We've got a hire company that wants a CNC gantry router for full sheets, to rent to shopfitters and sign makers by the month. We'd build about 300 a year. It's the cheap end of the market, so price matters a lot, but hire customers are rough. They'll run it into its end stops at full speed, forget the maintenance and leave it full of wood dust. None of that should break it. The depot wants to change motors, bearings and worn drive parts with hand tools. The electrics must lock, and the cutter mustn't sink into the work if the power goes.

It has to cut anywhere on a 1300 x 2500 mm sheet, with 200 mm of up-and-down travel, moving at 20 m/min over the sheet and 5 m/min vertically. The spindle is 3.2 kW at 24,000 rpm and takes the ER20 collets they already stock. Allow 300 N sideways on the cutter, and parts should come out true to about 0.2 mm. The table takes a 4000 N stack of sheets on the middle metre, and their clamps use M8 T-bolts in 10 mm slots. Keep it within 3.5 m long, 2.2 m wide, 2.1 m high and 1200 kg, so that it goes on their lorry. Supply is a single-phase 220 V, 32 A industrial socket. They drive it from their own PCs with step-and-direction cards.

We have the usual machine builder's shop: lathes, mills including a long one, welding, saws, laser and press brake, plus painting. Outside we can get castings, forgings, extrusions, mouldings, plating, circuit boards and all the normal catalogue parts.

# The design

## What the cutter and the customer do to it

At 3.2 kW and 24,000 rpm the spindle gives 1.27 N m. On a 12 mm cutter that is 1.27/0.006 = 212 N, so 300 N sideways is a fair working load. The other cases are a crash at 20 m/min (0.333 m/s), 4000 N on the table, and a power cut with the head hanging.

I estimate the moving masses at 261 kg for the whole gantry, 56 kg for head and cutter, and 21 kg for the vertical slide.

## A full sheet in 3.5 m

| Choice | Taken | Rejected | Why it loses |
|---|---|---|---|
| Long axis (Y) | gantry moves | table moves | needs 2 x 2500 = 5000 mm of floor |
| Y drive | rack and pinion | ball screw | a 25 mm screw, 2.8 m long, whips near 420 rpm: 10 m/min even at 25 mm lead |
| Y power | a motor on each side | one side only | 300 N x 1395 mm = 420 N m of yaw on blocks 250 mm apart |
| Reduction | 5:1 belt | pinion on the motor | 2.0 N m x 2π/0.1 m = 126 N, under the cutting force |
| Bed | welded steel tube | cast iron | a 3.0 x 1.4 m top, 15 mm thick, weighs 450 kg before ribs and legs |

The Y rails are 2940 mm long. Blocks and travel use 250 + 77.5 + 2517 = 2845 mm.

## Keeping chips off the long rails

Rails and racks sit on ledges outside the bed, below table height. Upturned gutters at the table's edges reach out over the rails. The racks hang teeth down, so chips fall out, and a folded guard surrounds each Y pinion and is open below.

The X rails are on the beam's front face and have only the blocks' wipers, as do the Z rails. That stays open: if the dust test wears them, they need bellows.

## Beam and columns

The beam is 150 x 250 x 8 tube. At 300 N it bends 300 x 1506³/(48 x 210000 x 23.4×10⁶) = 0.004 mm, so it isn't the soft part. Sideways, the 20 mm column webs are: with 150 N each, 342 mm high and about 250 mm wide, 150 x 342³/(3 x 210000 x 1.7×10⁵) = 0.06 mm, ignoring the ribs at the top.

Each column ends in a 20 mm flange with four M12 bolts, a dowel and a diamond pin, so a gantry goes back square after repair.

## Three like drives and a screw

X and both Y drives use the same reducer: 18 to 90 teeth, then a 20-tooth pinion that moves 100 mm a turn. A full motor step of 1/200 turn is 0.1 mm.

| Axis | Needed: cutting, 1 m/s², friction | Available at 600 motor rpm | Peak |
|---|---|---|---|
| X | 300 + 56 + 50 = 406 N | 565 N | 1270 N |
| Y, two motors | 300 + 261 + 100 = 661 N | 1130 N | 2540 N |
| Z | 300 + 21 + 206 of weight = 527 N | 2040 N | 4580 N |

At 1000 motor rpm, which gives 20 m/min, six tenths of the force remains: 339 N on X and 679 N on Y. That is enough for rapid moves without cutting.

At peak the pinion is pushed with 1.36 kN, 22.5 mm beyond the lower bearing. With bearings 41 mm apart, that one takes 1.36 x 63.5/41 = 2.1 kN, about 2.5 kN with the belt's share, against 3.75 kN static for a 6202. A nose on the housing carries this bearing into the column web, or on X into the shelf, close to the pinion.

A spring of 118 N/mm, squeezed 4.5 mm, pulls the reducer into the rack with 530 N. Four screws then lock it, so the depot needs no gauge to set the mesh.

Z has a 20 x 10 ball screw with a 2:1 belt. The motor hangs behind the carriage, because in line it would raise the head cover by about 100 mm. The slide's weight puts only 0.13 N m on the motor, too near a stepper's own drag to trust, so this motor has a 4 N m spring-applied brake.

## Table

Fifteen extruded planks, each 204 mm wide with two T-slots, lie on five milled lines 325 to 330 mm apart. A damaged plank is replaced by itself. The lines are milled in the same job as the rail seats, so table and rails agree.

With cross members 490 mm apart, the most loaded one would carry about 1500 N under the stack and sag 0.2 mm, which is all the accuracy there is. So two more, 21 kg together, bring them to 245 mm apart under the middle metre. There the most loaded one carries about 750 N, sees 8 MPa and sags 0.1 mm.

## Pieces and how they are made

At 300 a year, the only tooling is two extrusion dies, for the planks (4500 a year) and the spindle clamp.

| Pieces | Material | Process | What it asks of the shape |
|---|---|---|---|
| Bed, columns, beam | S235 | saw or laser, weld, then mill | raised seats with stock; vents in closed tubes |
| Rail ledges | S235 flat bar | saw, weld, mill | two bars a side, each half milled from one zero at the joint |
| Covers, doors, trays, cabinet | DC01, 1.5 and 2 mm | laser, fold | open corners; welds only on the closed covers and the cabinet |
| Head plates, reducer housings | 6061-T6 | mill | main holes from one side |
| Planks | 6063-T6 | extrude, saw, drill | constant section, hollow cells |
| Spindle clamp | 6061-T6 | saw from extrusion, bore, slit | slit cut last |
| Terminal board | FR4 | etch, place | plugs at the edges |

Bought: rails and blocks, racks and pinions, ball screw, steppers, belts, energy chains, electrics, and a water-cooled 100 x 230 mm spindle. Its tank and pump stand apart.

## Cables, water and oil

One energy chain runs along the left side and another behind the beam. Both bend at 65 mm, 6.5 times the thickest cable. Chain cables often need 7.5, so the spindle's must be rated tighter, or the chains go to 75 mm. A hose arches from the head to the spindle.

One electric pump with a timer oils all twelve blocks and the ball nut, because nobody on hire will visit thirteen nipples or work a lever. At 0.1 cm³ a point every hour, its 0.5 litre lasts 500/1.3 = 380 hours. The depot fills it between hires; a hire of more than two months needs it filled on site. The racks are greased with a brush.

A flow switch goes with the water tank, in the return. It opens below 1 litre a minute, which carries off the 3920 - 3200 = 720 W lost at full power with a rise of 10 K. Its contact is in series with the stop button at the operator's desk, through the control socket. So the spindle stops when its water fails, and can't start before the water runs.

## Building and repairing it

1. Weld the bed, mill it, tap it and paint it.
2. Fit Y rails, racks, blocks and stops, then cabinet, panels and doors.
3. Screw the columns to their blocks, pin and bolt on the beam, then fit the Y reducers: the springs set the mesh, screws lock it, and the belts are tightened.
4. Fit the X rails, rack and carriage, with the X reducer on its shelf.
5. Add the Z screw with its motor, then the slide and the spindle.
6. Lay the table, run chains and cables, and close the covers.

For service, a column cover comes off with six screws and two buffers. Holes in the large pulley let a key reach the reducer's screws.

## Against the brief

| Target | Verdict |
|---|---|
| 1300 x 2500 x 200 mm | met if the controller lets X run past its home switch: 1310 x 2517 x 220 between stops |
| 20 and 5 m/min | met at 1000 motor rpm: 339 N against 106 on X, 679 against 361 on Y; Z makes 1000/2 x 10 mm = 5 m/min with 1220 N against 227 |
| 3.2 kW, 24,000 rpm, ER20 | met: the spindle's rating, and 400 Hz x 60 from the inverter |
| 0.2 mm at 300 N | to be tested; beam and webs use about 0.06, and when the force reverses, the play of the reducers' bearings in their bores can add 0.036 + 0.072 x 22.5/41 = 0.08, unless the caps' grip holds the rings still; the belts, guides, motor lag and racks' pitch errors must still be added up |
| 4000 N on the table | met: 8 MPa, and a sag of 0.1 mm, which leaves half of the accuracy in depth |
| M8 T-bolts | met: 10 mm slots at 102 mm pitch |
| 3.5 x 2.2 x 2.1 m | met: 3.16 m with the hose at the front end of travel, 2.0 m, about 1.8 m |
| 1200 kg | met on an estimate of 1020 kg, 760 of it without the gantry; weigh the first |
| 220 V, 32 A | not shown: the inverter takes 3920/(0.65 x 220) = 27.4 A, and the other 780 W 3.5 A at a power factor of 1, but 5.5 A at 0.65, 32.9 A in all; the supplies need power factor correction |
| Their PCs | one socket for step and direction; each Y motor has its own pulses, so the hire company must confirm that its cards drive four motors |
| Crash at full speed | to be tested: Y has ½ x 261 x 0.333² = 14 J for two buffers of about 11 J each; X has 3 J for one of 7 J; the motors' push during the squeeze must be added to both; Z meets rubber pads 5 mm thick, two below and one above, instead of bare metal, and a crash test at 5 m/min must show that they are thick enough. They can't go over 6 mm: a thicker one above keeps the slide from covering its home switch, and thicker ones below cut into the travel, since that switch can trip 24 mm before the metal, which leaves 230 - 24 - 5 = 201 mm |
| Power cut | met once the brake is closed: 4 N m against 0.13; the sink before that must be worked out from its closing time |
| Dust, no maintenance | to be tested; sealed thrust bearings on the Z screw, a filtered cabinet, a timed oil pump, and a flow switch that stops the spindle if its cooling water fails, but bare X and Z rails, and somebody must still fill the oil tank every 380 hours, so it needs a level switch that stops the machine |
| Locked electrics | met: one key holds both doors |
| Depot repair | met for belts, motors and racks, with keys and spanners: each motor has a plug, and the Z brake its own, so nothing is rewired, and the racks unscrew from milled shoulders; to be tested for the reducers' bearings. Pressed in, they would need a press or puller, so their bores are 35 H7: with up to 0.025 mm on the bore and 0.011 mm off the ring, the play is 0 to 0.036 mm, and they slide out by hand. Endways a spacer between the outer rings and the cap on top of them hold them instead. A long run back and forth under cutting load has to show that the rings don't creep, and the inner rings' fit on the shafts is still to be set |
| 300 a year, low price | no tooling beyond extrusion dies; not costed, so the price stays open until the parts list is priced |

Weak spots still open:

- The steppers run without encoders, so a stalled axis loses its place until it is homed; the hire company must say if it wants them.
- The X home switch trips 6 to 15 mm before the stop, so the controller must let work run past it, or that stop and its switch go 5 mm further out.
- At its lowest the collet nut is 29 mm above the table, so cutters must stand out further than that.
- With the gantry at the rear, the last 0.4 m of the Y chain hangs beyond its tray, which must grow by as much.



design.py (build123d, millimetres) builds the pieces and their assembly, and ends with product, the parts list, where each made piece names the folder of its shop programs. Its other words: bodies: what moves as one, the first standing still; joins: how the copies of a body hold; joints: a tree, each at 0 in the pose drawn; after: joints that move first; holds_by: the pair that keeps a setting, or hand, or load; stops: copies that meet at the end of a range; couples: gears, screws, belts and cables; cables: drawn only; order: each copy with the way it comes from, and how far; show: about six seconds of the product at work; carries: the load of its use; yearly: how many are made in a year; spec: the ratings, loads, sizes and flows of such a product; drives: what moves each axis; tools: tool points with their payload; unit: two parts of one bought reducer or screw. Part 1 of 5:

FILE: design.py
"""CNC router, type a moving gantry over a T-slot table, 1300 x 2500 x 200 mm of travel."""
import math
from functools import cache

from build123d import *


LEFT, RIGHT = SIDES = (-1, 1)
X, Y, Z = Vector(1, 0, 0), Vector(0, 1, 0), Vector(0, 0, 1)

# Metric screws: pitch, clearance hole, counterbore, cap head, button head, key
PITCH = {3: 0.5, 4: 0.7, 5: 0.8, 6: 1.0, 8: 1.25, 12: 1.75, 16: 2.0}
CLEAR = {3: 3.4, 4: 4.5, 5: 5.5, 6: 6.6, 8: 9.0, 12: 13.5}
SINK = {5: 10, 6: 11, 8: 15}
CAP_HEAD = {3: 5.5, 4: 7, 5: 8.5, 6: 10, 8: 13, 12: 18}
BUTTON_HEAD = {3: 5.7, 4: 7.6, 5: 9.5, 8: 14}
KEY = {3: 2.5, 4: 3, 5: 4, 6: 5, 8: 6, 12: 10}
FLATS, NUT_H, THIN_NUT_H = {4: 7, 8: 13}, 5, 4  # across a hexagon; the heights of an M4 lock nut and an M8 thin nut
WASHER = {5: (10, 5.3, 1), 6: (12, 6.4, 1.6), 8: (16, 8.4, 1.6)}  # outside, bore, thickness
LEAD_IN, PILOT_PLAY = 0.5, 0.1
NIP = 0.5  # how far a pair of bearings stands out under its cap
THIN, THICK, HEAVY, STOUT = 1.5, 2, 3, 5  # sheet gauges; the inside radius of a bend is one thickness

# Bed. Tubes are width, height, wall, corner radius; a tapped wall is as thick as its screws
BED_HALF, BED_L, BED_TOP = 695, 3000, 663
SIDE_TUBE, LEG_TUBE, TIE_TUBE = (80, 160, 5, 8), (200, 200, 5, 8), (80, 80, 5, 8)
CROSS_TUBE, STRINGER_TUBE, ARM_TUBE = (50, 100, 4, 8), (60, 40, 5, 8), (50, 30, 5, 8)
SIDE_X, SIDE_Z = BED_HALF - SIDE_TUBE[0] / 2, BED_TOP - SIDE_TUBE[1] / 2
LEG_W = LEG_TUBE[0]
LEG_X, LEG_YS = BED_HALF - LEG_W / 2, (LEG_W / 2, BED_L / 2, BED_L - LEG_W / 2)
BAY_L, BAY_H, BAY_TOP = (BED_L - 3 * LEG_W) / 2, 300, BED_TOP - SIDE_TUBE[1]
BAY_YS, BAY_Z, BAY_FLOOR = (LEG_W + BAY_L / 2, BED_L - LEG_W - BAY_L / 2), BAY_TOP - BAY_H / 2, BAY_TOP - BAY_H
TIE_Z = BAY_FLOOR - TIE_TUBE[1] / 2
FOOT_T, TOE, CAP_T, VENT_D = 10, 68, 5, 6.6
LEG_H = BAY_TOP - CAP_T - FOOT_T
GUSSET_T, GUSSET_INSET = 8, 4
GUSSET = [(0, 0), (TOE, 0), (TOE, 12), (12, 90), (0, 90)]
POST_Y = 1100
CROSS_YS, STRINGER_XS = (-1470, -980, -490, -245, 0, 245, 490, 980, 1470), (-330, 0, 330)  # from the bed's middle, closer under the stack of sheets
CROSS_COUNT = len(CROSS_YS)

# Table. The slots take the T-bolts of DIN 787 and the nuts of DIN 508, size 10, which stay 1 under its face
PLANK_COUNT, PLANK_L, PLANK_T, SLOT_PITCH = 15, 1412, 20, 102
SLOT_W, SLOT_LIP, SLOT_ROOM, SLOT_FLOOR, PLANK_WALL = 10, 7, (17, 7), 3, 2.5
TABLE_SEAT, SCREWED_XS = (30, 7), (-SIDE_X, 0, SIDE_X)  # bars on the five long tubes, milled with the rail seats
PLANK_Z = BED_TOP + TABLE_SEAT[1]
TABLE_L = PLANK_COUNT * 2 * SLOT_PITCH
TABLE_Y = (BED_L - TABLE_L) / 2
SLOT_YS = [TABLE_Y + (k + 0.5) * SLOT_PITCH for k in range(2 * PLANK_COUNT)]
GUTTER, GUTTER_SCREW_X, GUTTER_SCREWS = [(17, 0), (83, 0), (93, 20)], 25, (8, 4 * SLOT_PITCH)

# End covers: the section is (forward of the bed, height)
END_COVER = [(0, 661), (30, 661), (53, 644), (53, 422), (42, 397), (42, 272), (53, 242), (53, 136), (0, 136)]
END_BEND, CHEEK_LAP, CHEEK_SCREW_Y = 4, 26, 14
CHEEK_SIDE_ZS, CHEEK_LEG_ZS = (628, 534), (344, 164)

# Side panels and doors
PANEL_X, PANEL_DEEP, PANEL_GAP, DOOR_DEEP, PIVOT_X = 702, 14, 2, 32, 682
PANEL_LUG, PANEL_LUG_T, PANEL_SCREW_V = [(20, 0), (40, 0), (40, 12), (20, 32), (0, 32), (0, 12), (12, 12)], 12, 22  # the panels come off from outside
LONG_PANEL_W, LONG_PANEL_SCREWS = BAY_L - 2 * PANEL_GAP, (-500, 0, 500)
DOORWAY = (LEG_W, POST_Y - TIE_TUBE[0] / 2)
SHORT_BAY = (POST_Y + TIE_TUBE[0] / 2, LEG_W + BAY_L)
SHORT_PANEL_W, SHORT_PANEL_Y, SHORT_PANEL_SCREWS = SHORT_BAY[1] - SHORT_BAY[0] - 2 * PANEL_GAP, sum(SHORT_BAY) / 2, (-80, 80)
HINGE_GAP, PIVOT_INSET, DOOR_PLAY, PIVOT, PIVOT_HOLE = 11, 14, 0.8, (6, 10, 9.5), 6.2  # ISO 7379 shoulder, its length, its M5 thread
DOOR_W, DOOR_H = (DOORWAY[1] - DOORWAY[0]) / 2 - HINGE_GAP - PANEL_GAP, BAY_H - 2 * WASHER[6][2] - DOOR_PLAY
DOOR_YS = (DOORWAY[0] + HINGE_GAP + DOOR_W / 2, DOORWAY[1] - HINGE_GAP - DOOR_W / 2)
PIVOT_U = DOOR_W / 2 - PIVOT_INSET
PIVOT_YS = (DOOR_YS[0] - PIVOT_U, DOOR_YS[1] + PIVOT_U)
DOOR_LIP, BAR_W, BAR_FOOT, CAM_PLAY, PLUG_D = 14, 26, 12, 0.5, 12
KEYWAY, KEY_BOW = (1.6, 7, -8), 22  # thickness, width and tip of the key's blade
MOUNT_D, MOUNT_HOLE, RING_NUT = 22, 22.5, (29, 5)  # IEC 60947-5-1 22 mm panel mount
UNIT_DEPTH, LOCK_DEPTH = 40, DOOR_DEEP + THIN + STOUT + CAM_PLAY
STOP_BUTTON_AT, START_BUTTON_AT, LOCK_AT = (140, -62), (70, -62), (DOOR_W / 2 - 24, -40)
INLET_AT, SOCKET_AT, ISOLATOR_AT = (440, -60), (340, -60), (440, 40)
INLET_FLANGE, INLET_SCREWS, INLET_HOLE, INLET_SHROUD, INLET_PIN_CIRCLE = (75, 4), (60, 60), 52, (57.3, 49.7, 46), 30  # IEC 60309 inlet, 32 A, 2P+E
INLET_BOX, INLET_BOX_AT, INLET_BOX_SCREWS, BOX_WALL = (100, 180, 85), (440, -10), (84, 164), 2.5
GLAND_D, GLAND_V, GLAND_THREAD, GLAND_WAYS = 25, 52, 8, {10: 3, 4: -5.5}  # a seal with two ways: cable and its place
SADDLE, SADDLE_XS, SADDLE_SCREW = (36, 11, 14), (-280, 350), 26  # inside width and height, length

# Profile rails HGR20 and blocks HGH20CA
RAIL_PITCH, RAIL_H, RAIL_SINK, RAIL_PLAY = 60, 17.5, 8.5, 0.03
RAIL_SECTION = [(10, 0), (10, 4), (7.5, 6.5), (7.5, 9.5), (10, 12), (10, 16), (8.5, RAIL_H)]
BLOCK_W, BLOCK_H, BLOCK_L, BLOCK_BODY, BLOCK_LIFT, BLOCK_HOLES = 44, 30, 77.5, 50.5, 4.6, (32, 36)
BLOCK_PORT_Z, SHOULDER = 24, 3  # the oil port in an end cap; the height of a datum shoulder
Y_RAIL, X_RAIL, Z_RAIL = (2940, 49), (1550, 26), (600, 10)  # length, screws
LEDGE_W, LEDGE_H, LEDGE_LIP, LEDGE_TOP, Y_RAIL_X = 35, 25, 8, 592, 724
# Ledges and table seats are two bars each, butt-welded on the bed with stock; both halves are milled from one zero at their joint
LEDGE_JOINT = 1530
FRONT_LEDGE, REAR_LEDGE = (-LEDGE_JOINT, 0), (0, BED_L - LEDGE_JOINT)
STOP_BLOCK, STOP_BLOCK_Z, STOP_SCREW_YS, STOP_SCREW_DROP, STOP_SINK = (40, 25, 50), 580, (-10, 10), 4, 17
Y_BUFFER_D, X_BUFFER_D, BUFFER_L, BUFFER_STUD = 25, 20, 15, 12  # they take 11 and 7 J

# Helical racks, module 1.5, 19.53 degrees: a transverse pitch of 5
RACK_W, RACK_H, RACK_HOLE, RACK_PITCH, RACK_SINK, HELIX = 20, 24, 9, 180, 7, 19.53
Y_RACK, X_RACK = (2780, 16), (1340, 8)  # length, screws
Y_RACK_Y, Y_RACK_BACK, X_RACK_BACK = 1560, 585, 500
RACK_STRIP, RACK_STRIP_BACK = (30, 3), 10  # under the X rack, and the width of its shoulder
PINION_TEETH, TOOTH_PITCH = 20, 5
FEED = PINION_TEETH * TOOTH_PITCH
PINION_R, MESH = FEED / (2 * math.pi), 16

# Columns. Their sizes count from the pinion's axis on the web's inner face: u outward, v to the rear, w up
COLUMN_X, COLUMN_Y, COLUMN_Z = 753, 490, Y_RACK_BACK - RACK_H - MESH
WEB_T, WEB_TOP, FLANGE_T, PINION_HOLE = 20, 419, 20, 52
BEAM_SEAT, BEAM_SEAT_ROOM = 1, 2  # the beam's underside is milled so deep over each flange, and so far beyond it
COVER_TOP = WEB_TOP + FLANGE_T - BEAM_SEAT - 1
KNEE, CHIN, HEM = 175, 30, -7
COLUMN_FRONT = [(-198, HEM), (-218, CHIN), (-218, KNEE), (-26, WEB_TOP), (-26, COVER_TOP)]
COLUMN_REAR = [(132, HEM), (152, CHIN), (152, KNEE), (112, WEB_TOP), (112, COVER_TOP)]
COLUMN_OUTSIDE = [(147, COVER_TOP), (147, 217), (203, 217), (245, KNEE), (245, CHIN), (205, HEM), (WEB_T + 3, HEM)]
COVER_EDGE, TONGUE_HALF, TONGUE_END = 2, 116, -118  # the tongue closes the skirt toward the bed
SKIRT_U, SKIRT_HALF, SKIRT_FLOOR = 127, 120, -125
SKIRT_VENT, SKIRT_VENT_VS = (80, 6), range(-56, 105, 16)  # in its floor: air for the motor goes in, dust falls out
COVER_SCREW_WS, BUFFER_W = (148, 296), 39
GUARD_HALF, GUARD_DEEP, GUARD_WS = 30, 28, (-110, 12)  # round the pinion, open below for chips
FLANGE_U, FLANGE_BOLTS, FLANGE_DOWELS, FLANGE_CABLES = (-29, 144), [(u, v) for u in (-14, 117) for v in (-38, 38)], [(-14, 0), (117, 0)], (67, 0)
FLANGE_D = COLUMN_REAR[-1][0] - COLUMN_FRONT[-1][0]
RIB_T, RIB, RIB_V = 10, [(0, 0), (115, 0), (115, -20), (20, -190), (0, -190)], 60
SHOE_W, SHOE_L, SHOE_T, SHOE_V, Y_BLOCK_SPAN = 51, 354, 15, -33, 250
SHOE_HEEL = (6.5, 5)  # what the cutter leaves beside the web
BUNDLE_HOLE, DOWEL_D, DOWEL_L, DOWEL_SEAT = 56, 8, 20, 14
DIAMOND_SHANK, DIAMOND_HEAD, DIAMOND_LAND, DIAMOND_WAIST = 8.02, 7.96, 2, 6  # the second pin of each pair of dowels

# Beam
BEAM_TUBE, BEAM_L, BEAM_CAP_T = (150, 250, 8, 12), 1840, 3
BEAM_Y = COLUMN_Y + (COLUMN_FRONT[-1][0] + COLUMN_REAR[-1][0]) / 2
BEAM_Z = COLUMN_Z + WEB_TOP + FLANGE_T - BEAM_SEAT + BEAM_TUBE[1] / 2
BEAM_SEAT_XS, BEAM_SEAT_WALL = [COLUMN_X + u + end * BEAM_SEAT_ROOM for end, u in zip(SIDES, FLANGE_U)], BEAM_TUBE[2] - BEAM_SEAT
BEAM_FRONT, BEAM_BACK, BEAM_TOP = BEAM_Y - BEAM_TUBE[0] / 2, BEAM_Y + BEAM_TUBE[0] / 2, BEAM_Z + BEAM_TUBE[1] / 2
STRIP_W, STRIP_T, X_RAIL_SPAN = 30, 8, 200
TAB, TAB_X, TAB_Y = (25, 60, 45), 771.5, 560
PAD_D, PAD_T, BEAM_EXIT_X = 120, 12, 70
DIAPHRAGM_XS, DIAPHRAGM_T, DIAPHRAGM_PLAY, DIAPHRAGM_HOLE, SEAM_NOTCH = (-700, 700), 6, 3, (80, 160), (20, 3)  # room for the tolerances and the seam of EN 10219 tube
HATCH_XS, HATCH_D, HATCH_W, HATCH_SCREWS = (-850, 200, 850), 90, 130, 100  # hand holes in the back, at both columns and the cables' exit

# Head. Its sizes count from the foot of the carriage plate's back: u across, v up, w forward
HEAD_X, HEAD_Y, HEAD_Z = -114, BEAM_FRONT - STRIP_T - BLOCK_H, 984
CARRIAGE_W, CARRIAGE_H, CARRIAGE_T, SEAT_T, SEAT_W = 200, 600, 24, 46, 22
X_BLOCK_SPAN, Z_RAIL_SPAN, Z_BLOCK_VS, CARRIAGE_SINK, SLIDE_SINK, HANGER_SINK = 128, 130, (156, 325), 9, 7, 9
SLIDE_W, SLIDE_H, SLIDE_T, SLIDE_V = 196, 380, 18, 72
Z_UP, Z_DOWN = 35, 195  # to the metal; the pads take 5 of each, and on the lower ones the nut is 29 over the table
Z_PAD_D, Z_PAD_T, NUT_PAD, DOG_PAD_W = 20, 5, (25, 14), 36  # thinner than SWITCH_FREE, so that the dog still covers its switch
Z_RAIL_V = 294  # the rails end just below the plate, and carry the whole of each block down to the stop
SCREW_D, SCREW_LEAD, SCREW_END_D, SCREW_W = 20, 10, 12, SEAT_T + 6
NUT_D, NUT_L, NUT_FLANGE, NUT_CIRCLE = 36, 41, (58, 44, 10), 47  # DIN 69051 nut 20 x 10
NUT_BOX, NUT_BOX_V, NUT_BOX_SCREW, NUT_BOX_DOWEL, NUT_PORT = (70, 48, 45), 388, (25, 32), 12, 202.5
SUPPORT, SUPPORT_HOLES, SUPPORT_DOWELS, SUPPORT_EAR = (70, 48, 20), 54, 28, 10  # BF15
SUPPORT_V = NUT_BOX_V - Z_DOWN - SUPPORT[2]
DOG, DOG_SCREW_US, DOG_SCREW_V, DOG_DOWEL_V = (40, 30, 50), (-10, 10), -3, 7
DOG_U, DOG_V = -22, SUPPORT_V - Z_UP - DOG[1] / 2
CIRCLIP = (19.5, 14.3, 1)  # DIN 471, size 15: outside, groove, thickness
TOP_FRONT, TOP_NOTCH, TOP_SCREWS = -32, (90, 85), [(-65, 32), (65, 32), (-25, 40), (25, 40)]
TOP_DOWELS = [(-45, 40), (45, 40)]
SHELF_D, SHELF_T, SHELF_Z, SHELF_SCREW_US = 288, 20, BEAM_TOP + 25, (-86, -30, 30, 86)
HEAD_COVER = [(330, 1590), (330, 1670), (357, 1698), (619, 1698), (712, 1599), (712, 1262)]
HEAD_COVER_EDGE, COVER_PLATE_VS, COVER_SHELF_YS, COVER_SHELF_Z, X_BUFFER_Y = 399, (330, 584), (460, 610), SHELF_Z + 12, 545
COVER_WASHER = (15, 5.3, 1.2)  # under the rear screw of each side
HEAD_VENT_ZS = (80, 260)  # in the rear wall
HOSE_D, HOSE_AT, HOSE_THREAD, GLAND_NUT = 30, (5, 545), 36, (44, 6)
HEAD_CABLE_AT, HEAD_HOLE = (45, 345), 6.6

# Spindle, 3.2 kW, with an ER20 collet and an M25 x 1.5 nut
SPINDLE_D, SPINDLE_L, SPINDLE_Z, SPINDLE_SHAFT = 100, 230, 975, 25
SPINDLE_PLUG_AT, WATER_ATS, PLUG_H, NIPPLE_H, TOOL_Z = (0, 18), [(-15, -22), (15, -22)], 40, 24, -66
CLAMP_H, CLAMP_Z, CLAMP_WALL, CLAMP_BASE, CLAMP_BACK = 85, 1057, 10, (170, 18), 58
CLAMP_EAR, CLAMP_SLIT, CLAMP_SCREW_X, CLAMP_BOLT_X, CLAMP_SCREW_ZS = (68, 40), 5, 58, 76, (17, 68)
CLAMP_SINK, CLAMP_THREAD, JACK_L, JACK_FREE = 8, 20, 50, 2  # the jack screw is locked so far short of the far ear

# Motors (NEMA 34) and belt reducers (HTD 5M)
MOTOR_W, MOTOR_L, MOTOR_FLANGE, MOTOR_HOLES, MOTOR_PILOT, MOTOR_SHAFT, MOTOR_SHAFT_L = 86, 80, 10, 69.6, 73, 14, 35
MOTOR_LEAD, BRAKE_D, BRAKE_L = (MOTOR_W / 2 + 6, 0, 66), 80, 42
MOTOR_HOLD, MOTOR_RUN, EFFICIENCY = 4.5, 2.0, 0.9  # N m at rest and at 600 rpm
MOTOR_PLATE, MOTOR_SLOTS, SLOT_TRAVEL = (130, 100, 10), (112, 70), 4
MOTOR_TEETH, WHEEL_TEETH, SCREW_TEETH, BELT_PITCH, BELT_W, BELT_BACK, PITCH_LINE = 18, 90, 36, 5, 15, 1.7, 0.57
BELT_CENTRES, Z_BELT_CENTRES = 110, 132  # belts 520 and 400 long
PULLEY_HUB, PULLEY_FACE, SET_SCREW_Z = (-5, -13), -MOTOR_SHAFT_L, -9
BELT_Z = (PULLEY_HUB[1] + PULLEY_FACE) / 2
BEARING, SUPPORT_BEARING, LIP, LIP_HOLE = (15, 21.4, 35, 11), (15, 20.4, 32, 9), 3, 30  # 6202 or 7202, and 6002: bore, inner ring, outside, width
HOUSING_Y, HOUSING_T, HOUSING_H, HOUSING_WALL, WALL_Y = (-45, 160), LIP + 3 * BEARING[3], 70, 18, 66
NOSE_D, NOSE_L = 46, 19  # takes the lower bearing through the web, close to the pinion: 2.5 kN at peak force, of 3.75 static
SPACER_L = HOUSING_T + NOSE_L - LIP - 2 * BEARING[3]
THRUST_TOP = LIP + 2 * BEARING[3]
TOP_T = THRUST_TOP - NIP
HOUSING_SLOTS, HOUSING_WINDOW = [(u, v) for u in (-32, 32) for v in (-32, 32)], (84, 66, 88)  # a key reaches the slots through the large pulley
BEARING_CAP_D, BEARING_CAP_CIRCLE = 58, 46
WHEEL_RIM, WHEEL_WEB, WHEEL_HOLE, SHAFT_TOP, KEY_W, KEY_L, END_WASHER = (46, 66), 6, 18, 65, 5, 20, (25, 4)
PINION_Z, KEY_SEAT, KEY_Z = -WEB_T - 3, 3, 42
LUG_LEG, LUG_T, LUG_L, LUG_GAP, LUG_SCREWS, SPRING_Z = 40, 5, 36, 6, [(-10, 26), (10, 26)], 24
SPRING = (16, 8.5, 20.5)  # outside, bore and fitted length; 25 long when free: 530 N, and the teeth part with 490 N at peak force
X_PINION_Y = X_RACK_BACK + RACK_H + MESH

# Energy chains 25 x 75 and their trays
CHAIN_W, CHAIN_H, CHAIN_PITCH, CHAIN_R, CHAIN_SIDE, CHAIN_ROOM, CHAIN_END, CHAIN_SCREW = 90, 38, 44, 65, 3.5, 25, 44, (-30, 30)
CHAIN_FOOT_T, CHAIN_LIFT, CHAIN_BOSS, FOOT_PIN = 6, 6.5, 12, (12, 5)
CHAIN_FORKS = (CHAIN_W / 2 - HEAVY, CHAIN_W / 2 + 1)  # half the gaps of foot and hanger
Y_CHAIN_X, Y_CHAIN_START, Y_CHAIN_LOOP, Y_CHAIN_RISE, Y_WINDOW_V = -827, 1725, 1836, 1200, 95
X_CHAIN_Y, X_CHAIN_START, X_CHAIN_LOOP, X_WINDOW_U = 662, -30, -420, 80
HANGER, HANGER_DROP, HANGER_PIN, WINDOW, HANGER_SCREW = (-22, 90), 38, 58, (58, 28), 38
HANGER_HALF, CHAIN_ARM = CHAIN_FORKS[1] + STOUT, (120, 42, 8)
TRAY_W, TRAY_Y, TRAY_L, TRAY_LOW, TRAY_HIGH = 104, 1462, 1160, 26, 88
TRAY_OUTER = [(0, TRAY_HIGH), (165, TRAY_HIGH), (200, TRAY_LOW), (TRAY_L, TRAY_LOW)]
TRAY_INNER = [(0, TRAY_HIGH), (125, TRAY_HIGH), (145, 14), (235, 14), (250, TRAY_LOW), (TRAY_L, TRAY_LOW)]
TRAY_SLOT_YS, TRAY_SLOT, TRAY_ARM_YS, TRAY_ARM_L, TRAY_SCREW_X = (480, 660, 830), (100, 22), (1540, 2030, 2520), 125, 22
X_TRAY, X_TRAY_LIP, X_TRAY_SCREW_XS = (-780, 30), 40, (-740, -390, -40)
PANEL_EXIT = (1650, 240)
CHAIN_PIN_DROP = STOUT + 3 + CHAIN_H / 2
Y_CHAIN_LOW = BAY_FLOOR + THICK + CHAIN_LIFT + CHAIN_H / 2
Y_HANGER_Z = COLUMN_Z + TONGUE_END - CHAIN_ARM[2]
Y_CHAIN_HIGH = Y_HANGER_Z - CHAIN_PIN_DROP
X_CHAIN_HIGH = SHELF_Z - CHAIN_PIN_DROP
X_CHAIN_LOW = X_CHAIN_HIGH - 2 * CHAIN_R
X_TRAY_Z = X_CHAIN_LOW - CHAIN_H / 2 - CHAIN_LIFT

# Electrical cabinet, switches and oiling
CABINET_X, CABINET_L, CABINET_Y, CABINET_DEEP, CABINET_SCREW_X, CABINET_SCREW_US = -438, 850, sum(DOORWAY) / 2, 217, 640, (-330, 0, 330)
CABINET_H = BAY_H - 2 * WASHER[5][2]  # washers take up its play in the welded frame
BACKPLATE_US, BACKPLATE_H, BACKPLATE_T, BACKPLATE_POSTS, POST_H = (-374, 390), 276, 4, [(u, v) for u in (-362, 378) for v in (-124, 124)], 10
FAN, FAN_HOLES, FAN_AT, FAN_FILTER = (120, 38), 105, (105, 70), (124, 10, 4)  # the filter's width, depth and flange
CABINET_EXIT, VENT_SLOT, VENT_US = (145, -95), (110, 6), range(0, 420, 20)
INVERTER, INVERTER_AT, INVERTER_HOLES = (125, 170, 160), (305, 30), [(u, v) for u in (-50, 50) for v in (-92, 92)]
SUPPLY, SUPPLY_AT, SUPPLY_HOLES = (124, 225, 41), (168, 0), [(u, v) for u in (-45, 45) for v in (-120, 120)]
FILTER, FILTER_AT, FILTER_HOLES = (50, 85, 45), (70, -60), [(0, -50), (0, 50)]
RESISTOR, RESISTOR_AT, RESISTOR_HOLES = (165, 44, 30), (-250, -98), [(u, v) for u in (-60, 60) for v in (-29, 29)]
DRIVER, DRIVER_ATS, DRIVER_HOLES = (48, 127, 97), [(-160 - 60 * k, 20) for k in range(4)], [(0, -70), (0, 70)]
DIN_AT, DIN_L, DIN_HOLES = (-15, 75), 230, [(-105, 0), (105, 0)]  # EN 60715 rail 35 x 7.5
DIN_DEVICES = {"Breaker": (60, (36, 80, 70)), "Contactor": (5, (45, 78, 86)), "Control supply": (-48, (40, 90, 100)), "Terminal row": (-84, (26, 56, 45)),
               "Fuse terminals": (-106, (16, 60, 55))}
PLATE_EARTH, SHELF_EARTH, SPINDLE_EARTH, BED_EARTH, WEB_EARTH, DOOR_EARTH = (-118, 22), (80, 160), (0, 39), (-662, 750), (110, 140), (100, -18)
EARTH_LUG = (9, 4.3, 1.5)
POST_D, BOARD_POST_D, DIN_STEP, STRIP_H, PLUG_TOP = 7.1, 4.2, 14, 8, 7
BOARD, BOARD_AT, BOARD_POST_H = (150, 100, 1.6), (-45, -60), 12
BOARD_HOLES = [(u, v) for u in (-70, 70) for v in (-45, 45)]
BOARD_PLUGS = {"J1": (-52, 42), "J2": (-34, 42), "J3": (-12, 42), "J4": (-62, -4), "J5": (-48, -42), "J6": (-16, -42), "J7": (16, -42), "J8": (48, -42), "J9": (66, 21),
               "J10": (66, -11), "J11": (66, -27), "J12": (50, 42), "J13": (66, 5), "J14": (12, 42), "J15": (30, 42), "J16": (-66, 20)}
SWITCH, SWITCH_HOLES, SWITCH_SINK = (36, 18, 18), [(2, 0), (13, 0)], 4  # SN04 inductive switch, sensing at its -x end
SWITCH_GAP, SWITCH_FREE, HOME_DOG, Y_DOG, SHOE_NOTCH = 2, 6, (10, 20, 20), (52, 633), (7, 15)  # steel passes each switch at half its range, 6 to 15 before the stop, and on Z 10 to 19 before the pad meets it
SWITCH_REACH = SWITCH_GAP + SWITCH[0] / 2
Y_SWITCH_U = BED_HALF + HOME_DOG[0] + SWITCH_REACH - COLUMN_X
X_SWITCH_AT = (-659, X_CHAIN_Y - HANGER_HALF - SWITCH_REACH - BEAM_Y, BEAM_TUBE[1] / 2)
Z_SWITCH_AT = (DOG_U + DOG[0] / 2 + SWITCH_REACH, SUPPORT_V - SWITCH_FREE - SWITCH[1] / 2)
Y_SWITCH_WAY, X_SWITCH_WAY = (100, 107), (-625, 33)
PUMP, PUMP_V, PUMP_WAY = (80, 110, 110), 20, (770, 15)  # its cable's way through the beam's back
PUMP_HOLES = [(side * HATCH_SCREWS / 2, HATCH_SCREWS / 2 - PUMP_V) for side in SIDES]
MANIFOLD, MANIFOLD_HOLES, MANIFOLD_PORTS = (70, 16, 16), [(-27, 0), (27, 0)], range(-20, 21, 8)
BEAM_MANIFOLD_AT, HEAD_MANIFOLD_AT, SLIDE_MANIFOLD_AT = (740, -95), (-45, 400), (-90, 240)
OIL_D, OIL_HOLE, BEAM_OIL_AT, WEB_OIL_AT, OIL_NOTCH = 4, 14, (760, -50), (SHOE_V, 110), (26, 12)


# ---------------------------------------------------------------- features

def on(point, out=Z, along=None):
    """A place on a face: its z points out of the work."""
    return Location(Plane(origin=point, x_dir=along, z_dir=out))


def spots(points, z=0):
    return [Pos(x, y, z) for x, y in points]


def grid(w, h, x=0, y=0):
    return [(x + i * w / 2, y + j * h / 2) for i in SIDES for j in SIDES]


def ring_of(d, count, start):
    return [(d / 2 * math.cos(a), d / 2 * math.sin(a)) for a in (math.radians(start + 360 * k / count) for k in range(count))]


def row(count, pitch):
    return [(k - (count - 1) / 2) * pitch for k in range(count)]


def under(frames, places, lift=0):
    """Each of the places in each of the frames, raised along its own z."""
    return [frame * place * Pos(0, 0, lift) for frame in frames for place in places]


def raised(places, lift):
    return [place * Pos(0, 0, lift) for place in places]


def block(x0, x1, y0, y1, z0, z1, mode=Mode.ADD):
    with Locations(((x0 + x1) / 2, (y0 + y1) / 2, (z0 + z1) / 2)):
        Box(abs(x1 - x0), abs(y1 - y0), abs(z1 - z0), mode=mode)


def slab(w, h, z0, z1, mode=Mode.ADD):
    block(-w / 2, w / 2, -h / 2, h / 2, z0, z1, mode)


def disc(d, z0, z1, points=((0, 0),), mode=Mode.ADD):
    with Locations(*spots(points, (z0 + z1) / 2)):
        Cylinder(d / 2, abs(z1 - z0), mode=mode)


def bore(places, d, depth):
    with Locations(*places):
        Cylinder(d / 2, depth, align=(Align.CENTER, Align.CENTER, Align.MAX), mode=Mode.SUBTRACT)


def tap_blind(places, m, depth):
    """A thread of that depth, in a core hole that runs three pitches further."""
    bore(places, m, depth)
    bore(places, core_drill(m), depth + 3 * PITCH[m])


def dowel_hole(places):
    """Reamed for half a dowel, in a pilot hole that runs further."""
    bore(places, DOWEL_D, DOWEL_L / 2 + 1)
    bore(places, DOWEL_D - 0.2, DOWEL_L / 2 + 2)


def core_drill(m):
    return round(m - PITCH[m], 1)


def counterbore(places, m, sink, depth):
    bore(places, CLEAR[m], depth)
    bore(places, SINK[m], sink)


def seat(d, top, depth):
    """A bore on the z axis with a lead-in."""
    bore([Pos(0, 0, top)], d, depth)
    with Locations((0, 0, top - LEAD_IN / 2)):
        Cone(d / 2, d / 2 + LEAD_IN, LEAD_IN, mode=Mode.SUBTRACT)


def outline(points, plane=Plane.XY):
    with BuildSketch(plane) as sketch:
        Polygon(*points, align=None)
    return sketch.sketch


def prism(points, plane, start, end, mode=Mode.ADD):
    extrude(outline(points, plane.offset(start)), amount=end - start, dir=plane.z_dir, mode=mode)


def turned(points, mode=Mode.ADD):
    revolve(outline(points, Plane.XZ), Axis.Z, mode=mode)


def rounded(points, w, h, r, z0, z1, mode=Mode.ADD):
    with BuildSketch(Plane.XY.offset(z0)) as sketch:
        with Locations(*points):
            RectangleRounded(w, h, r)
    extrude(sketch.sketch, amount=z1 - z0, mode=mode)


def slots(points, length, width, z0, z1, angle=0):
    with BuildSketch(Plane.XY.offset(z0)) as sketch:
        with Locations(*points):
            SlotOverall(length, width, rotation=angle)
    extrude(sketch.sketch, amount=z1 - z0, mode=Mode.SUBTRACT)


def tube(section, plane, length):
    """A hollow section along the plane's normal, centred on the plane."""
    w, h, wall, r = section
    with BuildSketch(plane) as sketch:
        RectangleRounded(w, h, r)
        RectangleRounded(w - 2 * wall, h - 2 * wall, r - wall, mode=Mode.SUBTRACT)
    extrude(sketch.sketch, amount=length / 2, both=True)


def folded(path, plane, start, end, t, hand, within=None, inside=None):
    """Sheet of thickness t, folded along a path in the plane and running from start to end along its normal.
    The path is one face; the metal lies on its left (hand 1) or right (-1). within trims the blank; inside is the bends' radius."""
    points = [plane.offset(start).from_local_coords(p) for p in path]
    legs = [(b - a).normalized() for a, b in zip(points, points[1:])]
    edges, last = [], points[0]
    for corner, a, b in zip(points[1:], legs, legs[1:]):
        turn = a.cross(b).dot(plane.z_dir)
        radius, angle = (inside or t) + t * (turn * hand > 0), math.radians(a.get_angle(b))
        back = radius * math.tan(angle / 2)
        edges += [Edge.make_line(last, corner - a * back), Edge.make_tangent_arc(corner - a * back, a, corner + b * back)]
        last = corner + b * back
    walls = []
    for edge in edges + [Edge.make_line(last, points[-1])]:
        face = Face.extrude(edge, plane.z_dir * (end - start))
        inward = plane.z_dir.cross(edge.tangent_at(0.5)) * hand
        for panel in (face.intersect(within) or ShapeList()).faces() if within else [face]:
            walls.append(Solid.thicken(panel, math.copysign(t, panel.normal_at().dot(inward))))
    add(walls)


def blank(points, plane, start, end):
    """A prism that trims a folded sheet."""
    return Solid.extrude(outline(points, plane.offset(start)).face(), plane.z_dir * (end - start))


def rail_holes(rail, z):
    return spots([(0, y) for y in row(rail[1], RAIL_PITCH)], z)


def rack_holes(rack):
    return spots([(x, RACK_HOLE) for x in row(rack[1], RACK_PITCH)], RACK_W)


# ---------------------------------------------------------------- bed

def gutter_holes(side, z):
    return spots([(side * GUTTER_SCREW_X, y) for y in row(*GUTTER_SCREWS)], z)


def make_side_member(side):
    w, h, wall, _ = SIDE_TUBE
    middle = BED_L / 2
    with BuildPart() as part:
        tube(SIDE_TUBE, Plane.XZ, BED_L)
        bore(spots([(0, y - middle) for y in SLOT_YS], h / 2), 5, wall)
        bore([on((side * w / 2, end * (middle - CHEEK_SCREW_Y), z - SIDE_Z), X * side) for end in SIDES for z in CHEEK_SIDE_ZS], 5, wall)
        bore(gutter_holes(side, h / 2), 5, wall)
        if side == LEFT:
            bore([on((SIDE_X - PIVOT_X, y - middle, -h / 2), -Z) for y in PIVOT_YS], 5, wall)
            bore([on((SIDE_X - CABINET_SCREW_X, CABINET_Y + u - middle, -h / 2), -Z) for u in CABINET_SCREW_US], 5, wall)
    return part.part


def make_leg(corner):
    with BuildPart() as part:
        tube(LEG_TUBE, Plane.XY, LEG_H)
        if corner:
            bore([on((LEG_W / 2, CHEEK_SCREW_Y - LEG_W / 2, z - FOOT_T - LEG_H / 2), X) for z in CHEEK_LEG_ZS], 5, LEG_TUBE[2])
    return part.part


def make_leg_cap():
    with BuildPart() as part:
        rounded([(0, 0)], LEG_W, LEG_W, LEG_TUBE[3], 0, CAP_T)
        bore([Pos(0, 0, CAP_T)], 2 * VENT_D, CAP_T)
    return part.part


def make_foot_plate():
    with BuildPart() as part:
        rounded([(TOE / 2, 0)], LEG_W + TOE, LEG_W, 3, 0, FOOT_T)
    return part.part


def make_gusset():
    with BuildPart() as part:
        prism(GUSSET, Plane.XY, -GUSSET_T / 2, GUSSET_T / 2)
    return part.part


def make_side_tie(cabinet):
    """The lower tie of one bay, its outer face toward -x."""
    h, wall = TIE_TUBE[1:3]
    with BuildPart() as part:
        tube(TIE_TUBE, Plane.XZ, BAY_L)
        bore([on((0, 0, -h / 2), -Z)], VENT_D, wall)
        if cabinet:
            bore(spots([(SIDE_X - PIVOT_X, y - BAY_YS[0]) for y in PIVOT_YS], h / 2), 5, wall)
            bore(spots([(SIDE_X - CABINET_SCREW_X, CABINET_Y + u - BAY_YS[0]) for u in CABINET_SCREW_US], h / 2), 5, wall)
            bore([Pos(SIDE_X + BED_EARTH[0], BED_EARTH[1] - BAY_YS[0], h / 2)], 4, wall)
    return part.part


def make_vented_tube(section, length):
    with BuildPart() as part:
        tube(section, Plane.YZ, length)
        bore([on((0, 0, -section[1] / 2), -Z)], VENT_D, section[2])
    return part.part


def saddle_holes(z):
    return spots([(0, y) for y in row(2, 2 * SADDLE_SCREW)], z)


def make_cross_tie(saddles):
    with BuildPart() as part:
        add(make_vented_tube(TIE_TUBE, 2 * (BED_HALF - LEG_W)))
        if saddles:
            bore(under(spots([(x, 0) for x in SADDLE_XS]), saddle_holes(TIE_TUBE[1] / 2)), 4, TIE_TUBE[2])
    return part.part


def make_cable_saddle():
    w, h, length = SADDLE
    with BuildPart() as part:
        slab(length, 2 * SADDLE_SCREW + 10, 0, THICK)
        slab(length, w + 2 * THICK, 0, h + THICK)
        slab(length, w, 0, h, Mode.SUBTRACT)
        bore(saddle_holes(THICK), CLEAR[4], THICK)
    return part.part


def make_cross_member():
    return make_vented_tube(CROSS_TUBE, 2 * (BED_HALF - SIDE_TUBE[0]))


def make_door_post():
    return make_vented_tube(TIE_TUBE, BAY_H)


def make_stringer(tapped):
    with BuildPart() as part:
        tube(STRINGER_TUBE, Plane.XZ, BED_L)
        if tapped:
            bore(spots([(0, y - BED_L / 2) for y in SLOT_YS], STRINGER_TUBE[1] / 2), 5, STRINGER_TUBE[2])
    return part.part


def make_tray_arm():
    with BuildPart() as part:
        tube(ARM_TUBE, Plane.YZ, TRAY_ARM_L)
        bore([Pos(Y_CHAIN_X + TRAY_SCREW_X + BED_HALF + TRAY_ARM_L / 2, 0, ARM_TUBE[1] / 2)], 5, ARM_TUBE[2])
    return part.part


def make_table_seat(tapped):
    """From the bed's middle to one end; its milled face is z = 0."""
    with BuildPart() as part:
        block(-TABLE_SEAT[0] / 2, TABLE_SEAT[0] / 2, 0, BED_L / 2, -TABLE_SEAT[1], 0)
        if tapped:
            bore(spots([(0, y - BED_L / 2) for y in SLOT_YS if y > BED_L / 2]), 5, TABLE_SEAT[1])
    return part.part


def make_panel_lug():
    """x runs inward from the panel, y away from the tube that it stands on."""
    with BuildPart() as part:
        prism(PANEL_LUG, Plane.XY, -PANEL_LUG_T / 2, PANEL_LUG_T / 2)
        tap_blind([on((0, PANEL_SCREW_V, 0), -X)], 5, 12)
    return part.part


def make_ledge(side, length):
    """The seats of a Y rail and its rack, each with a datum shoulder. x = 0 is welded to the side member, y = 0 to the other half, and the rail lies on z = 0."""
    rail, face, lip, rack = Y_RAIL_X - BED_HALF, LEDGE_W, LEDGE_W + LEDGE_LIP, Y_RACK_BACK - LEDGE_TOP
    edge = rail - RAIL_SECTION[0][0]
    section = [(0, -LEDGE_H), (face, -LEDGE_H), (face, rack), (lip, rack), (lip, 0), (edge, 0), (edge, SHOULDER), (0, SHOULDER)]
    stop_ys = [stop + y for stop in row(2, BED_L - STOP_BLOCK[0]) for y in STOP_SCREW_YS]
    along = lambda middle, ys: [middle + y - LEDGE_JOINT for y in ys if length[0] < middle + y - LEDGE_JOINT < length[1]]
    with BuildPart() as part:
        prism([(side * x, z) for x, z in section][::side], Plane.XZ, -length[1], -length[0])
        tap_blind(spots([(side * rail, y) for y in along(BED_L / 2, row(Y_RAIL[1], RAIL_PITCH))]), 5, 13)
        tap_blind([on((side * face, y, rack - RACK_HOLE), X * side) for y in along(Y_RACK_Y, row(Y_RACK[1], RACK_PITCH))], 6, 14)
        tap_blind([on((side * face, y, STOP_BLOCK_Z - STOP_SCREW_DROP - LEDGE_TOP), X * side) for y in along(BED_L / 2, stop_ys)], 6, 14)
    return part.part


def make_home_dog():
    with BuildPart() as part:
        Box(*HOME_DOG)
    return part.part


def stop_block_holes():
    return spots([(y, -STOP_SCREW_DROP) for y in STOP_SCREW_YS], STOP_BLOCK[2])


def make_stop_block():
    with BuildPart() as part:
        slab(*STOP_BLOCK[:2], 0, STOP_BLOCK[2])
        block(-STOP_BLOCK[0], STOP_BLOCK[0], Y_RACK_BACK - STOP_BLOCK_Z - 0.5, STOP_BLOCK[1], 0, LEDGE_LIP + 1, Mode.SUBTRACT)  # room for the ledge's lip
        counterbore(stop_block_holes(), 6, STOP_SINK, STOP_BLOCK[2])
    return part.part


def plank_holes():
    return spots([(x, y) for x in SCREWED_XS for y in row(2, SLOT_PITCH)], SLOT_FLOOR)


def plank_section():
    """Two T-slots, each with a groove for the screw heads, between hollow cells."""
    solid, cell_h = SLOT_ROOM[0] + 2 * PLANK_WALL, PLANK_T - 2 * PLANK_WALL
    cell_w = (SLOT_PITCH - solid) / 2
    with BuildSketch() as sketch:
        with Locations((0, PLANK_T / 2)):
            RectangleRounded(2 * SLOT_PITCH - 0.4, PLANK_T, 0.5)
        for middle in row(2, SLOT_PITCH):
            with Locations((middle, SLOT_FLOOR)):
                Rectangle(SLOT_W, PLANK_T, align=(Align.CENTER, Align.MIN), mode=Mode.SUBTRACT)
            with Locations((middle, PLANK_T - SLOT_LIP - SLOT_ROOM[1] / 2)):
                RectangleRounded(*SLOT_ROOM, 0.5, mode=Mode.SUBTRACT)
            for side in SIDES:
                wall = PLANK_WALL if side * middle > 0 else PLANK_WALL / 2
                with Locations((middle + side * (solid + cell_w - wall) / 2, PLANK_T / 2)):
                    RectangleRounded(cell_w - wall, cell_h, 1, mode=Mode.SUBTRACT)
    return sketch.sketch


def make_plank():
    with BuildPart() as part:
        extrude(Plane.YZ * plank_section(), amount=PLANK_L / 2, both=True)
        bore(plank_holes(), CLEAR[5], SLOT_FLOOR)
    return part.part


def make_gutter():
    with BuildPart() as part:
        folded(GUTTER, Plane.XZ, -TABLE_L / 2, TABLE_L / 2, THICK, 1)
        bore(gutter_holes(RIGHT, THICK), CLEAR[5], THICK)
    return part.part


def make_end_cover():
    with BuildPart() as part:
        folded([(-y, z - END_COVER[-1][1]) for y, z in END_COVER], Plane.YZ, -BED_HALF, BED_HALF, THICK, 1, inside=END_BEND)
    return part.part


def cheek_holes(z):
    return spots([(CHEEK_SCREW_Y, h - END_COVER[-1][1]) for h in CHEEK_SIDE_ZS + CHEEK_LEG_ZS], z)


def make_cheek():
    """Closes an end cover at the side, and laps over the leg round the ledge."""
    foot = END_COVER[-1][1]
    with BuildPart() as part:
        prism([(-y, z - foot) for y, z in END_COVER] + [(CHEEK_LAP, 0), (CHEEK_LAP, END_COVER[0][1] - foot)], Plane.XY, -THICK / 2, THICK / 2)
        fillet(part.edges().filter_by(Axis.Z).filter_by(lambda edge: edge.center().X < -THICK), END_BEND + THICK)
        block(-2, CHEEK_LAP, LEDGE_TOP - LEDGE_H - foot - 7, LEDGE_TOP - foot + 7, -THICK, THICK, Mode.SUBTRACT)
        bore(cheek_holes(THICK / 2), CLEAR[5], THICK)
    return part.part


def pan(width, height, deep, lip=0):
    """A panel with four flanges; its outer face is z = 0, and a lip stands out behind its -x edge."""
    for plane, span, length, out in ((Plane.XZ, width, height, lip), (Plane.YZ, height, width, 0)):
        reach, start = length / 2 - 2 * THIN - 1, [(-span / 2 - out, -deep)] if out else []
        folded(start + [(-span / 2, -deep), (-span / 2, 0), (span / 2, 0), (span / 2, -deep)], plane, -reach, reach, THIN, -1)


def panel_holes(us):
    return spots([(u, end * (BAY_H / 2 - PANEL_SCREW_V)) for end in SIDES for u in us])


def side_panel(width, us):
    pan(width, BAY_H - 2 * PANEL_GAP, PANEL_DEEP)
    bore(panel_holes(us), CLEAR[6], THIN)


def door(u, lip=0):
    """A pan with the holes of its pivots in the lower and the upper flange."""
    pan(DOOR_W, DOOR_H, DOOR_DEEP, lip)
    bore([on((u, end * (DOOR_H / 2 - THIN), PIVOT_X - PANEL_X), Y * -end) for end in SIDES], PIVOT_HOLE, THIN)


def make_long_panel():
    with BuildPart() as part:
        side_panel(LONG_PANEL_W, LONG_PANEL_SCREWS)
    return part.part


def make_cable_panel():
    with BuildPart() as part:
        side_panel(LONG_PANEL_W, LONG_PANEL_SCREWS)
        rounded([(BAY_YS[1] - PANEL_EXIT[0], PANEL_EXIT[1] - BAY_Z)], *WINDOW, 8, -THIN, 0, Mode.SUBTRACT)
    return part.part


def make_inlet_panel():
    with BuildPart() as part:
        side_panel(LONG_PANEL_W, LONG_PANEL_SCREWS)
        bore(spots([SOCKET_AT, ISOLATOR_AT]), MOUNT_HOLE, THIN)
        bore(spots([INLET_AT]), INLET_HOLE, THIN)
        bore(spots([INLET_BOX_AT, *grid(*INLET_BOX_SCREWS, *INLET_BOX_AT), *grid(*INLET_SCREWS, *INLET_AT)]), CLEAR[4], THIN)
    return part.part


def make_short_panel():
    """The cabinet's dust mat is changed through its bay."""
    with BuildPart() as part:
        side_panel(SHORT_PANEL_W, SHORT_PANEL_SCREWS)
    return part.part


def door_earth_hole(edge):
    return on((edge * DOOR_W / 2, *DOOR_EARTH), X * edge)


def make_button_door():
    """Its lip lies between the lock door and the door bar, so the one lock holds both doors."""
    with BuildPart() as part:
        door(PIVOT_U, DOOR_LIP)
        bore(spots([STOP_BUTTON_AT, START_BUTTON_AT]), MOUNT_HOLE, THIN)
        bore([door_earth_hole(1)], CLEAR[4], THIN)
    return part.part


def make_lock_door():
    with BuildPart() as part:
        door(-PIVOT_U)
        bore(spots([LOCK_AT]), MOUNT_HOLE, THIN)
        bore([door_earth_hole(-1)], CLEAR[4], THIN)
    return part.part


def tray_holes():
    return spots([(TRAY_SCREW_X, y - TRAY_Y) for y in TRAY_ARM_YS], THICK)


def make_y_tray():
    """The origin is the middle of its front end, on the underside."""
    half, inner = TRAY_W / 2, TRAY_W / 2 - 2 * THICK - 1
    with BuildPart() as part:
        for side, wall in ((LEFT, TRAY_OUTER), (RIGHT, TRAY_INNER)):
            shape = blank([(2 * THICK + 1, -1), (2 * THICK + 1, TRAY_HIGH), *wall[1:], (TRAY_L, -1)], Plane.YZ, -TRAY_W, TRAY_W)
            folded([(0, 0), (side * half, 0), (side * half, TRAY_HIGH)], Plane.XZ, -TRAY_L, 0, THICK, side, shape)
        folded([(TRAY_LOW, 0), (0, 0), (0, TRAY_HIGH)], Plane.YZ, -inner, inner, THICK, -1)
        bore([on((0, 0, TRAY_HIGH / 2 + 4), -Y)], BUNDLE_HOLE, THICK)
        slots([(0, y) for y in TRAY_SLOT_YS], *TRAY_SLOT, 0, THICK, 90)
        bore(tray_holes() + spots([(x, Y_CHAIN_START - CHAIN_END * 0.75 - TRAY_Y) for x in CHAIN_SCREW], THICK), CLEAR[5], THICK)
    return part.part


# ---------------------------------------------------------------- cabinet

def cabinet_holes(us=CABINET_SCREW_US):
    return [on((u, end * (CABINET_H / 2 - THICK), CABINET_X + CABINET_SCREW_X), Y * -end) for end in SIDES for u in us]


def make_cabinet():
    """A channel that opens toward the doors; z = 0 is the outside of its back. Its roof is shut against dust and drips; the air leaves by the floor."""
    half = CABINET_H / 2
    with BuildPart() as part:
        folded([(-half, CABINET_DEEP), (-half, 0), (half, 0), (half, CABINET_DEEP)], Plane.YZ, -CABINET_L / 2, CABINET_L / 2, THICK, 1)
        bore(cabinet_holes(), CLEAR[5], THICK)
        bore(spots(BACKPLATE_POSTS, THICK), POST_D, THICK)
        with BuildSketch(Plane.XZ):
            with Locations(*[(u, CABINET_DEEP * 0.45) for u in VENT_US]):
                SlotOverall(*VENT_SLOT, rotation=90)
        extrude(amount=half, mode=Mode.SUBTRACT)
    return part.part


def make_cabinet_end(fan):
    """x runs from the cabinet's back toward the doors."""
    half, nick = CABINET_H / 2 - THICK, 2 * THICK
    with BuildPart() as part:
        prism([(THICK, nick - half), (THICK + nick, -half), (CABINET_DEEP, -half), (CABINET_DEEP, half), (THICK + nick, half), (THICK, half - nick)], Plane.XY, 0, THICK)
        if fan:
            bore([Pos(*FAN_AT, THICK)], FAN[0] - 6, THICK)
            bore(spots(grid(FAN_HOLES, FAN_HOLES, *FAN_AT), THICK), CLEAR[4], THICK)
            rounded([CABINET_EXIT], WINDOW[0], 2 * WINDOW[1], 8, 0, THICK, Mode.SUBTRACT)
    return part.part


def make_door_bar():
    """Stands in the cabinet behind the doors' seam: they shut on it, and the lock's cam catches behind it."""
    half, face, foot = CABINET_H / 2 - THICK, CABINET_X + PANEL_X - DOOR_DEEP - THIN, CABINET_X + CABINET_SCREW_X - BAR_FOOT
    with BuildPart() as part:
        folded([(-half, foot), (-half, face), (half, face), (half, foot)], Plane.YZ, -BAR_W / 2, BAR_W / 2, STOUT, -1)
        bore(raised(cabinet_holes([0]), STOUT), CLEAR[5], STOUT)
    return part.part


def device_holes(z):
    """The M4 screws of inverter, supply, filter, resistor and drivers."""
    sets = [(INVERTER_AT, INVERTER_HOLES), (SUPPLY_AT, SUPPLY_HOLES), (FILTER_AT, FILTER_HOLES), (RESISTOR_AT, RESISTOR_HOLES)] + [(at, DRIVER_HOLES) for at in DRIVER_ATS]
    return [Pos(*at) * hole for at, holes in sets for hole in spots(holes, z)]


def make_backplate():
    """Its front face is z = 0."""
    with BuildPart() as part:
        rounded([(sum(BACKPLATE_US) / 2, 0)], BACKPLATE_US[1] - BACKPLATE_US[0], BACKPLATE_H, 4, -BACKPLATE_T, 0)
        bore(spots(BACKPLATE_POSTS), CLEAR[5], BACKPLATE_T)
        bore(device_holes(0) + under([Pos(*DIN_AT)], spots(DIN_HOLES)) + spots([PLATE_EARTH]), 4, BACKPLATE_T)
        bore(under([Pos(*BOARD_AT)], spots(BOARD_HOLES)), BOARD_POST_D, BACKPLATE_T)
    return part.part

def make_terminal_board():
    with BuildPart() as part:
        slab(*BOARD[:2], 0, BOARD[2])
        bore(spots(BOARD_HOLES, BOARD[2]), 3.2, BOARD[2])
    return part.part


def make_device(size, holes, fins):
    """A bought case on a mounting flange, with a terminal strip across its front."""
    w, h, d = size
    with BuildPart() as part:
        slab(w, 2 * max(v for _, v in holes) + 12, 0, THICK)
        slab(w, h, THICK, d)
        block(4 - w / 2, w / 2 - 4, -h / 2 + 4, -h / 2 + 18, d, d + STRIP_H)
        for u in row(fins, (w - 8) / max(fins, 1)):
            block(u - 1.5, u + 1.5, 24 - h / 2, h / 2, d - 6, d, Mode.SUBTRACT)
        bore(spots(holes, THICK), CLEAR[4], THICK)
    return part.part


def make_din_rail():
    with BuildPart() as part:
        half = [(0, 0), (13.5, 0), (13.5, 6.5), (17.5, 6.5), (17.5, 7.5), (12.5, 7.5), (12.5, 1), (0, 1)]
        prism(half[1:-1] + [(-y, z) for y, z in half[-2:0:-1]], Plane.YZ, -DIN_L / 2, DIN_L / 2)
        bore(spots(DIN_HOLES, 1), CLEAR[4], 1)
    return part.part


def make_din_device(name):
    """A bought device that clips over the rail's lips."""
    w, h, d = DIN_DEVICES[name][1]
    with BuildPart() as part:
        slab(w, h, 4, d - DIN_STEP)
        slab(w, h / 2, d - DIN_STEP, d)
        slab(w, 35, 6.5, 7.5, Mode.SUBTRACT)
        slab(w, 34, 4, 6.5, Mode.SUBTRACT)
    return part.part


def make_fan():
    w, t = FAN
    with BuildPart() as part:
        rounded([(0, 0)], w, w, 5, 0, t)
        disc(w - 6, 0, t, mode=Mode.SUBTRACT)
        disc(36, 0, t - 2)
        with PolarLocations(w / 4, 4, 45):
            Box(w / 2, 5, 3, align=(Align.CENTER, Align.CENTER, Align.MIN))
        bore(spots(grid(FAN_HOLES, FAN_HOLES), t), CLEAR[4], t)
    return part.part


def make_fan_filter():
    w, t, flange = FAN_FILTER
    with BuildPart() as part:
        rounded([(0, 0)], w, w, 5, 0, t)
        for v in row(11, 10):
            slots([(0, v)], 2 * math.sqrt((FAN[0] / 2 - 4) ** 2 - v * v), 8, 0, t)
        bore(spots(grid(FAN_HOLES, FAN_HOLES), t), CLEAR[4], t)
        bore(spots(grid(FAN_HOLES, FAN_HOLES), t), 9, t - flange)
    return part.part


def make_grommet(w, h, t):
    with BuildPart() as part:
        rounded([(0, 0)], w, h, 8, 0, t)
        for z in (-THIN, t):
            rounded([(0, 0)], w + 4, h + 4, 10, z, z + THIN)
        rounded([(0, 0)], w - 4, h - 4, 6, -THIN, t + THIN, Mode.SUBTRACT)
    return part.part


def make_round_grommet(t):
    r = BUNDLE_HOLE / 2
    with BuildPart() as part:
        turned([(r - 2, THIN), (r + 2, THIN), (r + 2, 0), (r, 0), (r, -t), (r + 2, -t), (r + 2, -t - THIN), (r - 2, -t - THIN)])
    return part.part


def inlet_holes(z):
    return spots(grid(*INLET_SCREWS), z)


def make_mains_inlet():
    """z = 0 is the back of its flange; the earth pin is the lowest."""
    (w, t), (outside, inside, depth) = INLET_FLANGE, INLET_SHROUD
    earth, *poles = ring_of(INLET_PIN_CIRCLE, 3, 270)
    with BuildPart() as part:
        rounded([(0, 0)], w, w, 7, 0, t)
        disc(INLET_HOLE - 2, -UNIT_DEPTH, 0)
        disc(outside, t, t + depth)
        bore([Pos(0, 0, t + depth)], inside, depth)
        disc(8, t, t + depth - 1, [earth])
        disc(6, t, t + depth - 1, poles)
        bore(inlet_holes(t), CLEAR[4], t)
    return part.part


def inlet_box_holes():
    return [place * FLIP for place in spots(grid(*INLET_BOX_SCREWS))]


def make_inlet_box():
    """Covers the mains terminals behind the inlet panel; z = 0 is its rim."""
    w, h, d = INLET_BOX
    with BuildPart() as part:
        rounded([(0, 0)], w, h, 6, 0, d)
        rounded([(0, 0)], w - 2 * BOX_WALL, h - 2 * BOX_WALL, 3.5, 0, d - BOX_WALL, Mode.SUBTRACT)
        disc(12, 0, d - BOX_WALL, grid(*INLET_BOX_SCREWS))
        disc(GLAND_D + 8, d - GLAND_THREAD, d, [(0, -GLAND_V)])
        bore([Pos(0, -GLAND_V, d)], GLAND_D, GLAND_THREAD)
        tap_blind(inlet_box_holes(), 4, 10)
    return part.part


def make_cable_gland():
    with BuildPart() as part:
        turned([(0, -GLAND_THREAD), (GLAND_D / 2, -GLAND_THREAD), (GLAND_D / 2, 0), (17, 0), (17, 6), (15, 6), (15, 22), (11, 27), (0, 27)])
        for d, v in GLAND_WAYS.items():
            disc(d + 0.4, -GLAND_THREAD, 27, [(0, -v)], Mode.SUBTRACT)
    return part.part


def make_panel_unit(head, depth):
    """A button, lock or socket for a 22 mm hole: head is its outline in front of the panel."""
    with BuildPart() as part:
        turned([(0, -depth), (MOUNT_D / 2 - 1, -depth), (MOUNT_D / 2 - 1, -14), (MOUNT_D / 2, -14), (MOUNT_D / 2, 0), *head, (0, head[-1][1])])
    return part.part


def make_door_lock():
    with BuildPart() as part:
        add(make_panel_unit([(14, 0), (14, 3), (9, 6)], LOCK_DEPTH - CAM_PLAY))
        disc(PLUG_D + 0.06, -LOCK_DEPTH, 6, mode=Mode.SUBTRACT)
    return part.part


def make_lock_plug():
    with BuildPart() as part:
        disc(PLUG_D, -LOCK_DEPTH, 6)
        slab(7, 7, -LOCK_DEPTH - HEAVY, -LOCK_DEPTH)
        slab(*KEYWAY, 6, Mode.SUBTRACT)
        tap_blind([on((0, 0, -LOCK_DEPTH - HEAVY), -Z)], 4, 9)
    return part.part


def make_door_key():
    t, w, tip = KEYWAY
    with BuildPart() as part:
        with BuildSketch(Plane.YZ):
            with Locations((0, tip)):
                Rectangle(w, KEY_BOW, align=(Align.CENTER, Align.MIN))
            with Locations((0, 7 + KEY_BOW / 2)):
                Circle(KEY_BOW / 2)
            with Locations((0, 2 + KEY_BOW)):
                Circle(2, mode=Mode.SUBTRACT)
        extrude(amount=t / 2, both=True)
    return part.part


def make_door_pivot():
    """z = 0 is the end of its shoulder."""
    d, shoulder, tip = PIVOT
    with BuildPart() as part:
        turned([(0, -tip), (2.5, -tip), (2.5, 0), (d / 2, 0), (d / 2, shoulder), (5, shoulder), (5, shoulder + 4.5), (0, shoulder + 4.5)])
        key_socket(3, shoulder + 4.5, 2.5)
    return part.part


def make_isolator():
    with BuildPart() as part:
        add(make_panel_unit([(24, 0), (24, 6), (16, 6), (16, 12)], UNIT_DEPTH))
        rounded([(0, 0)], 10, 44, 3, 12, 28)
    return part.part
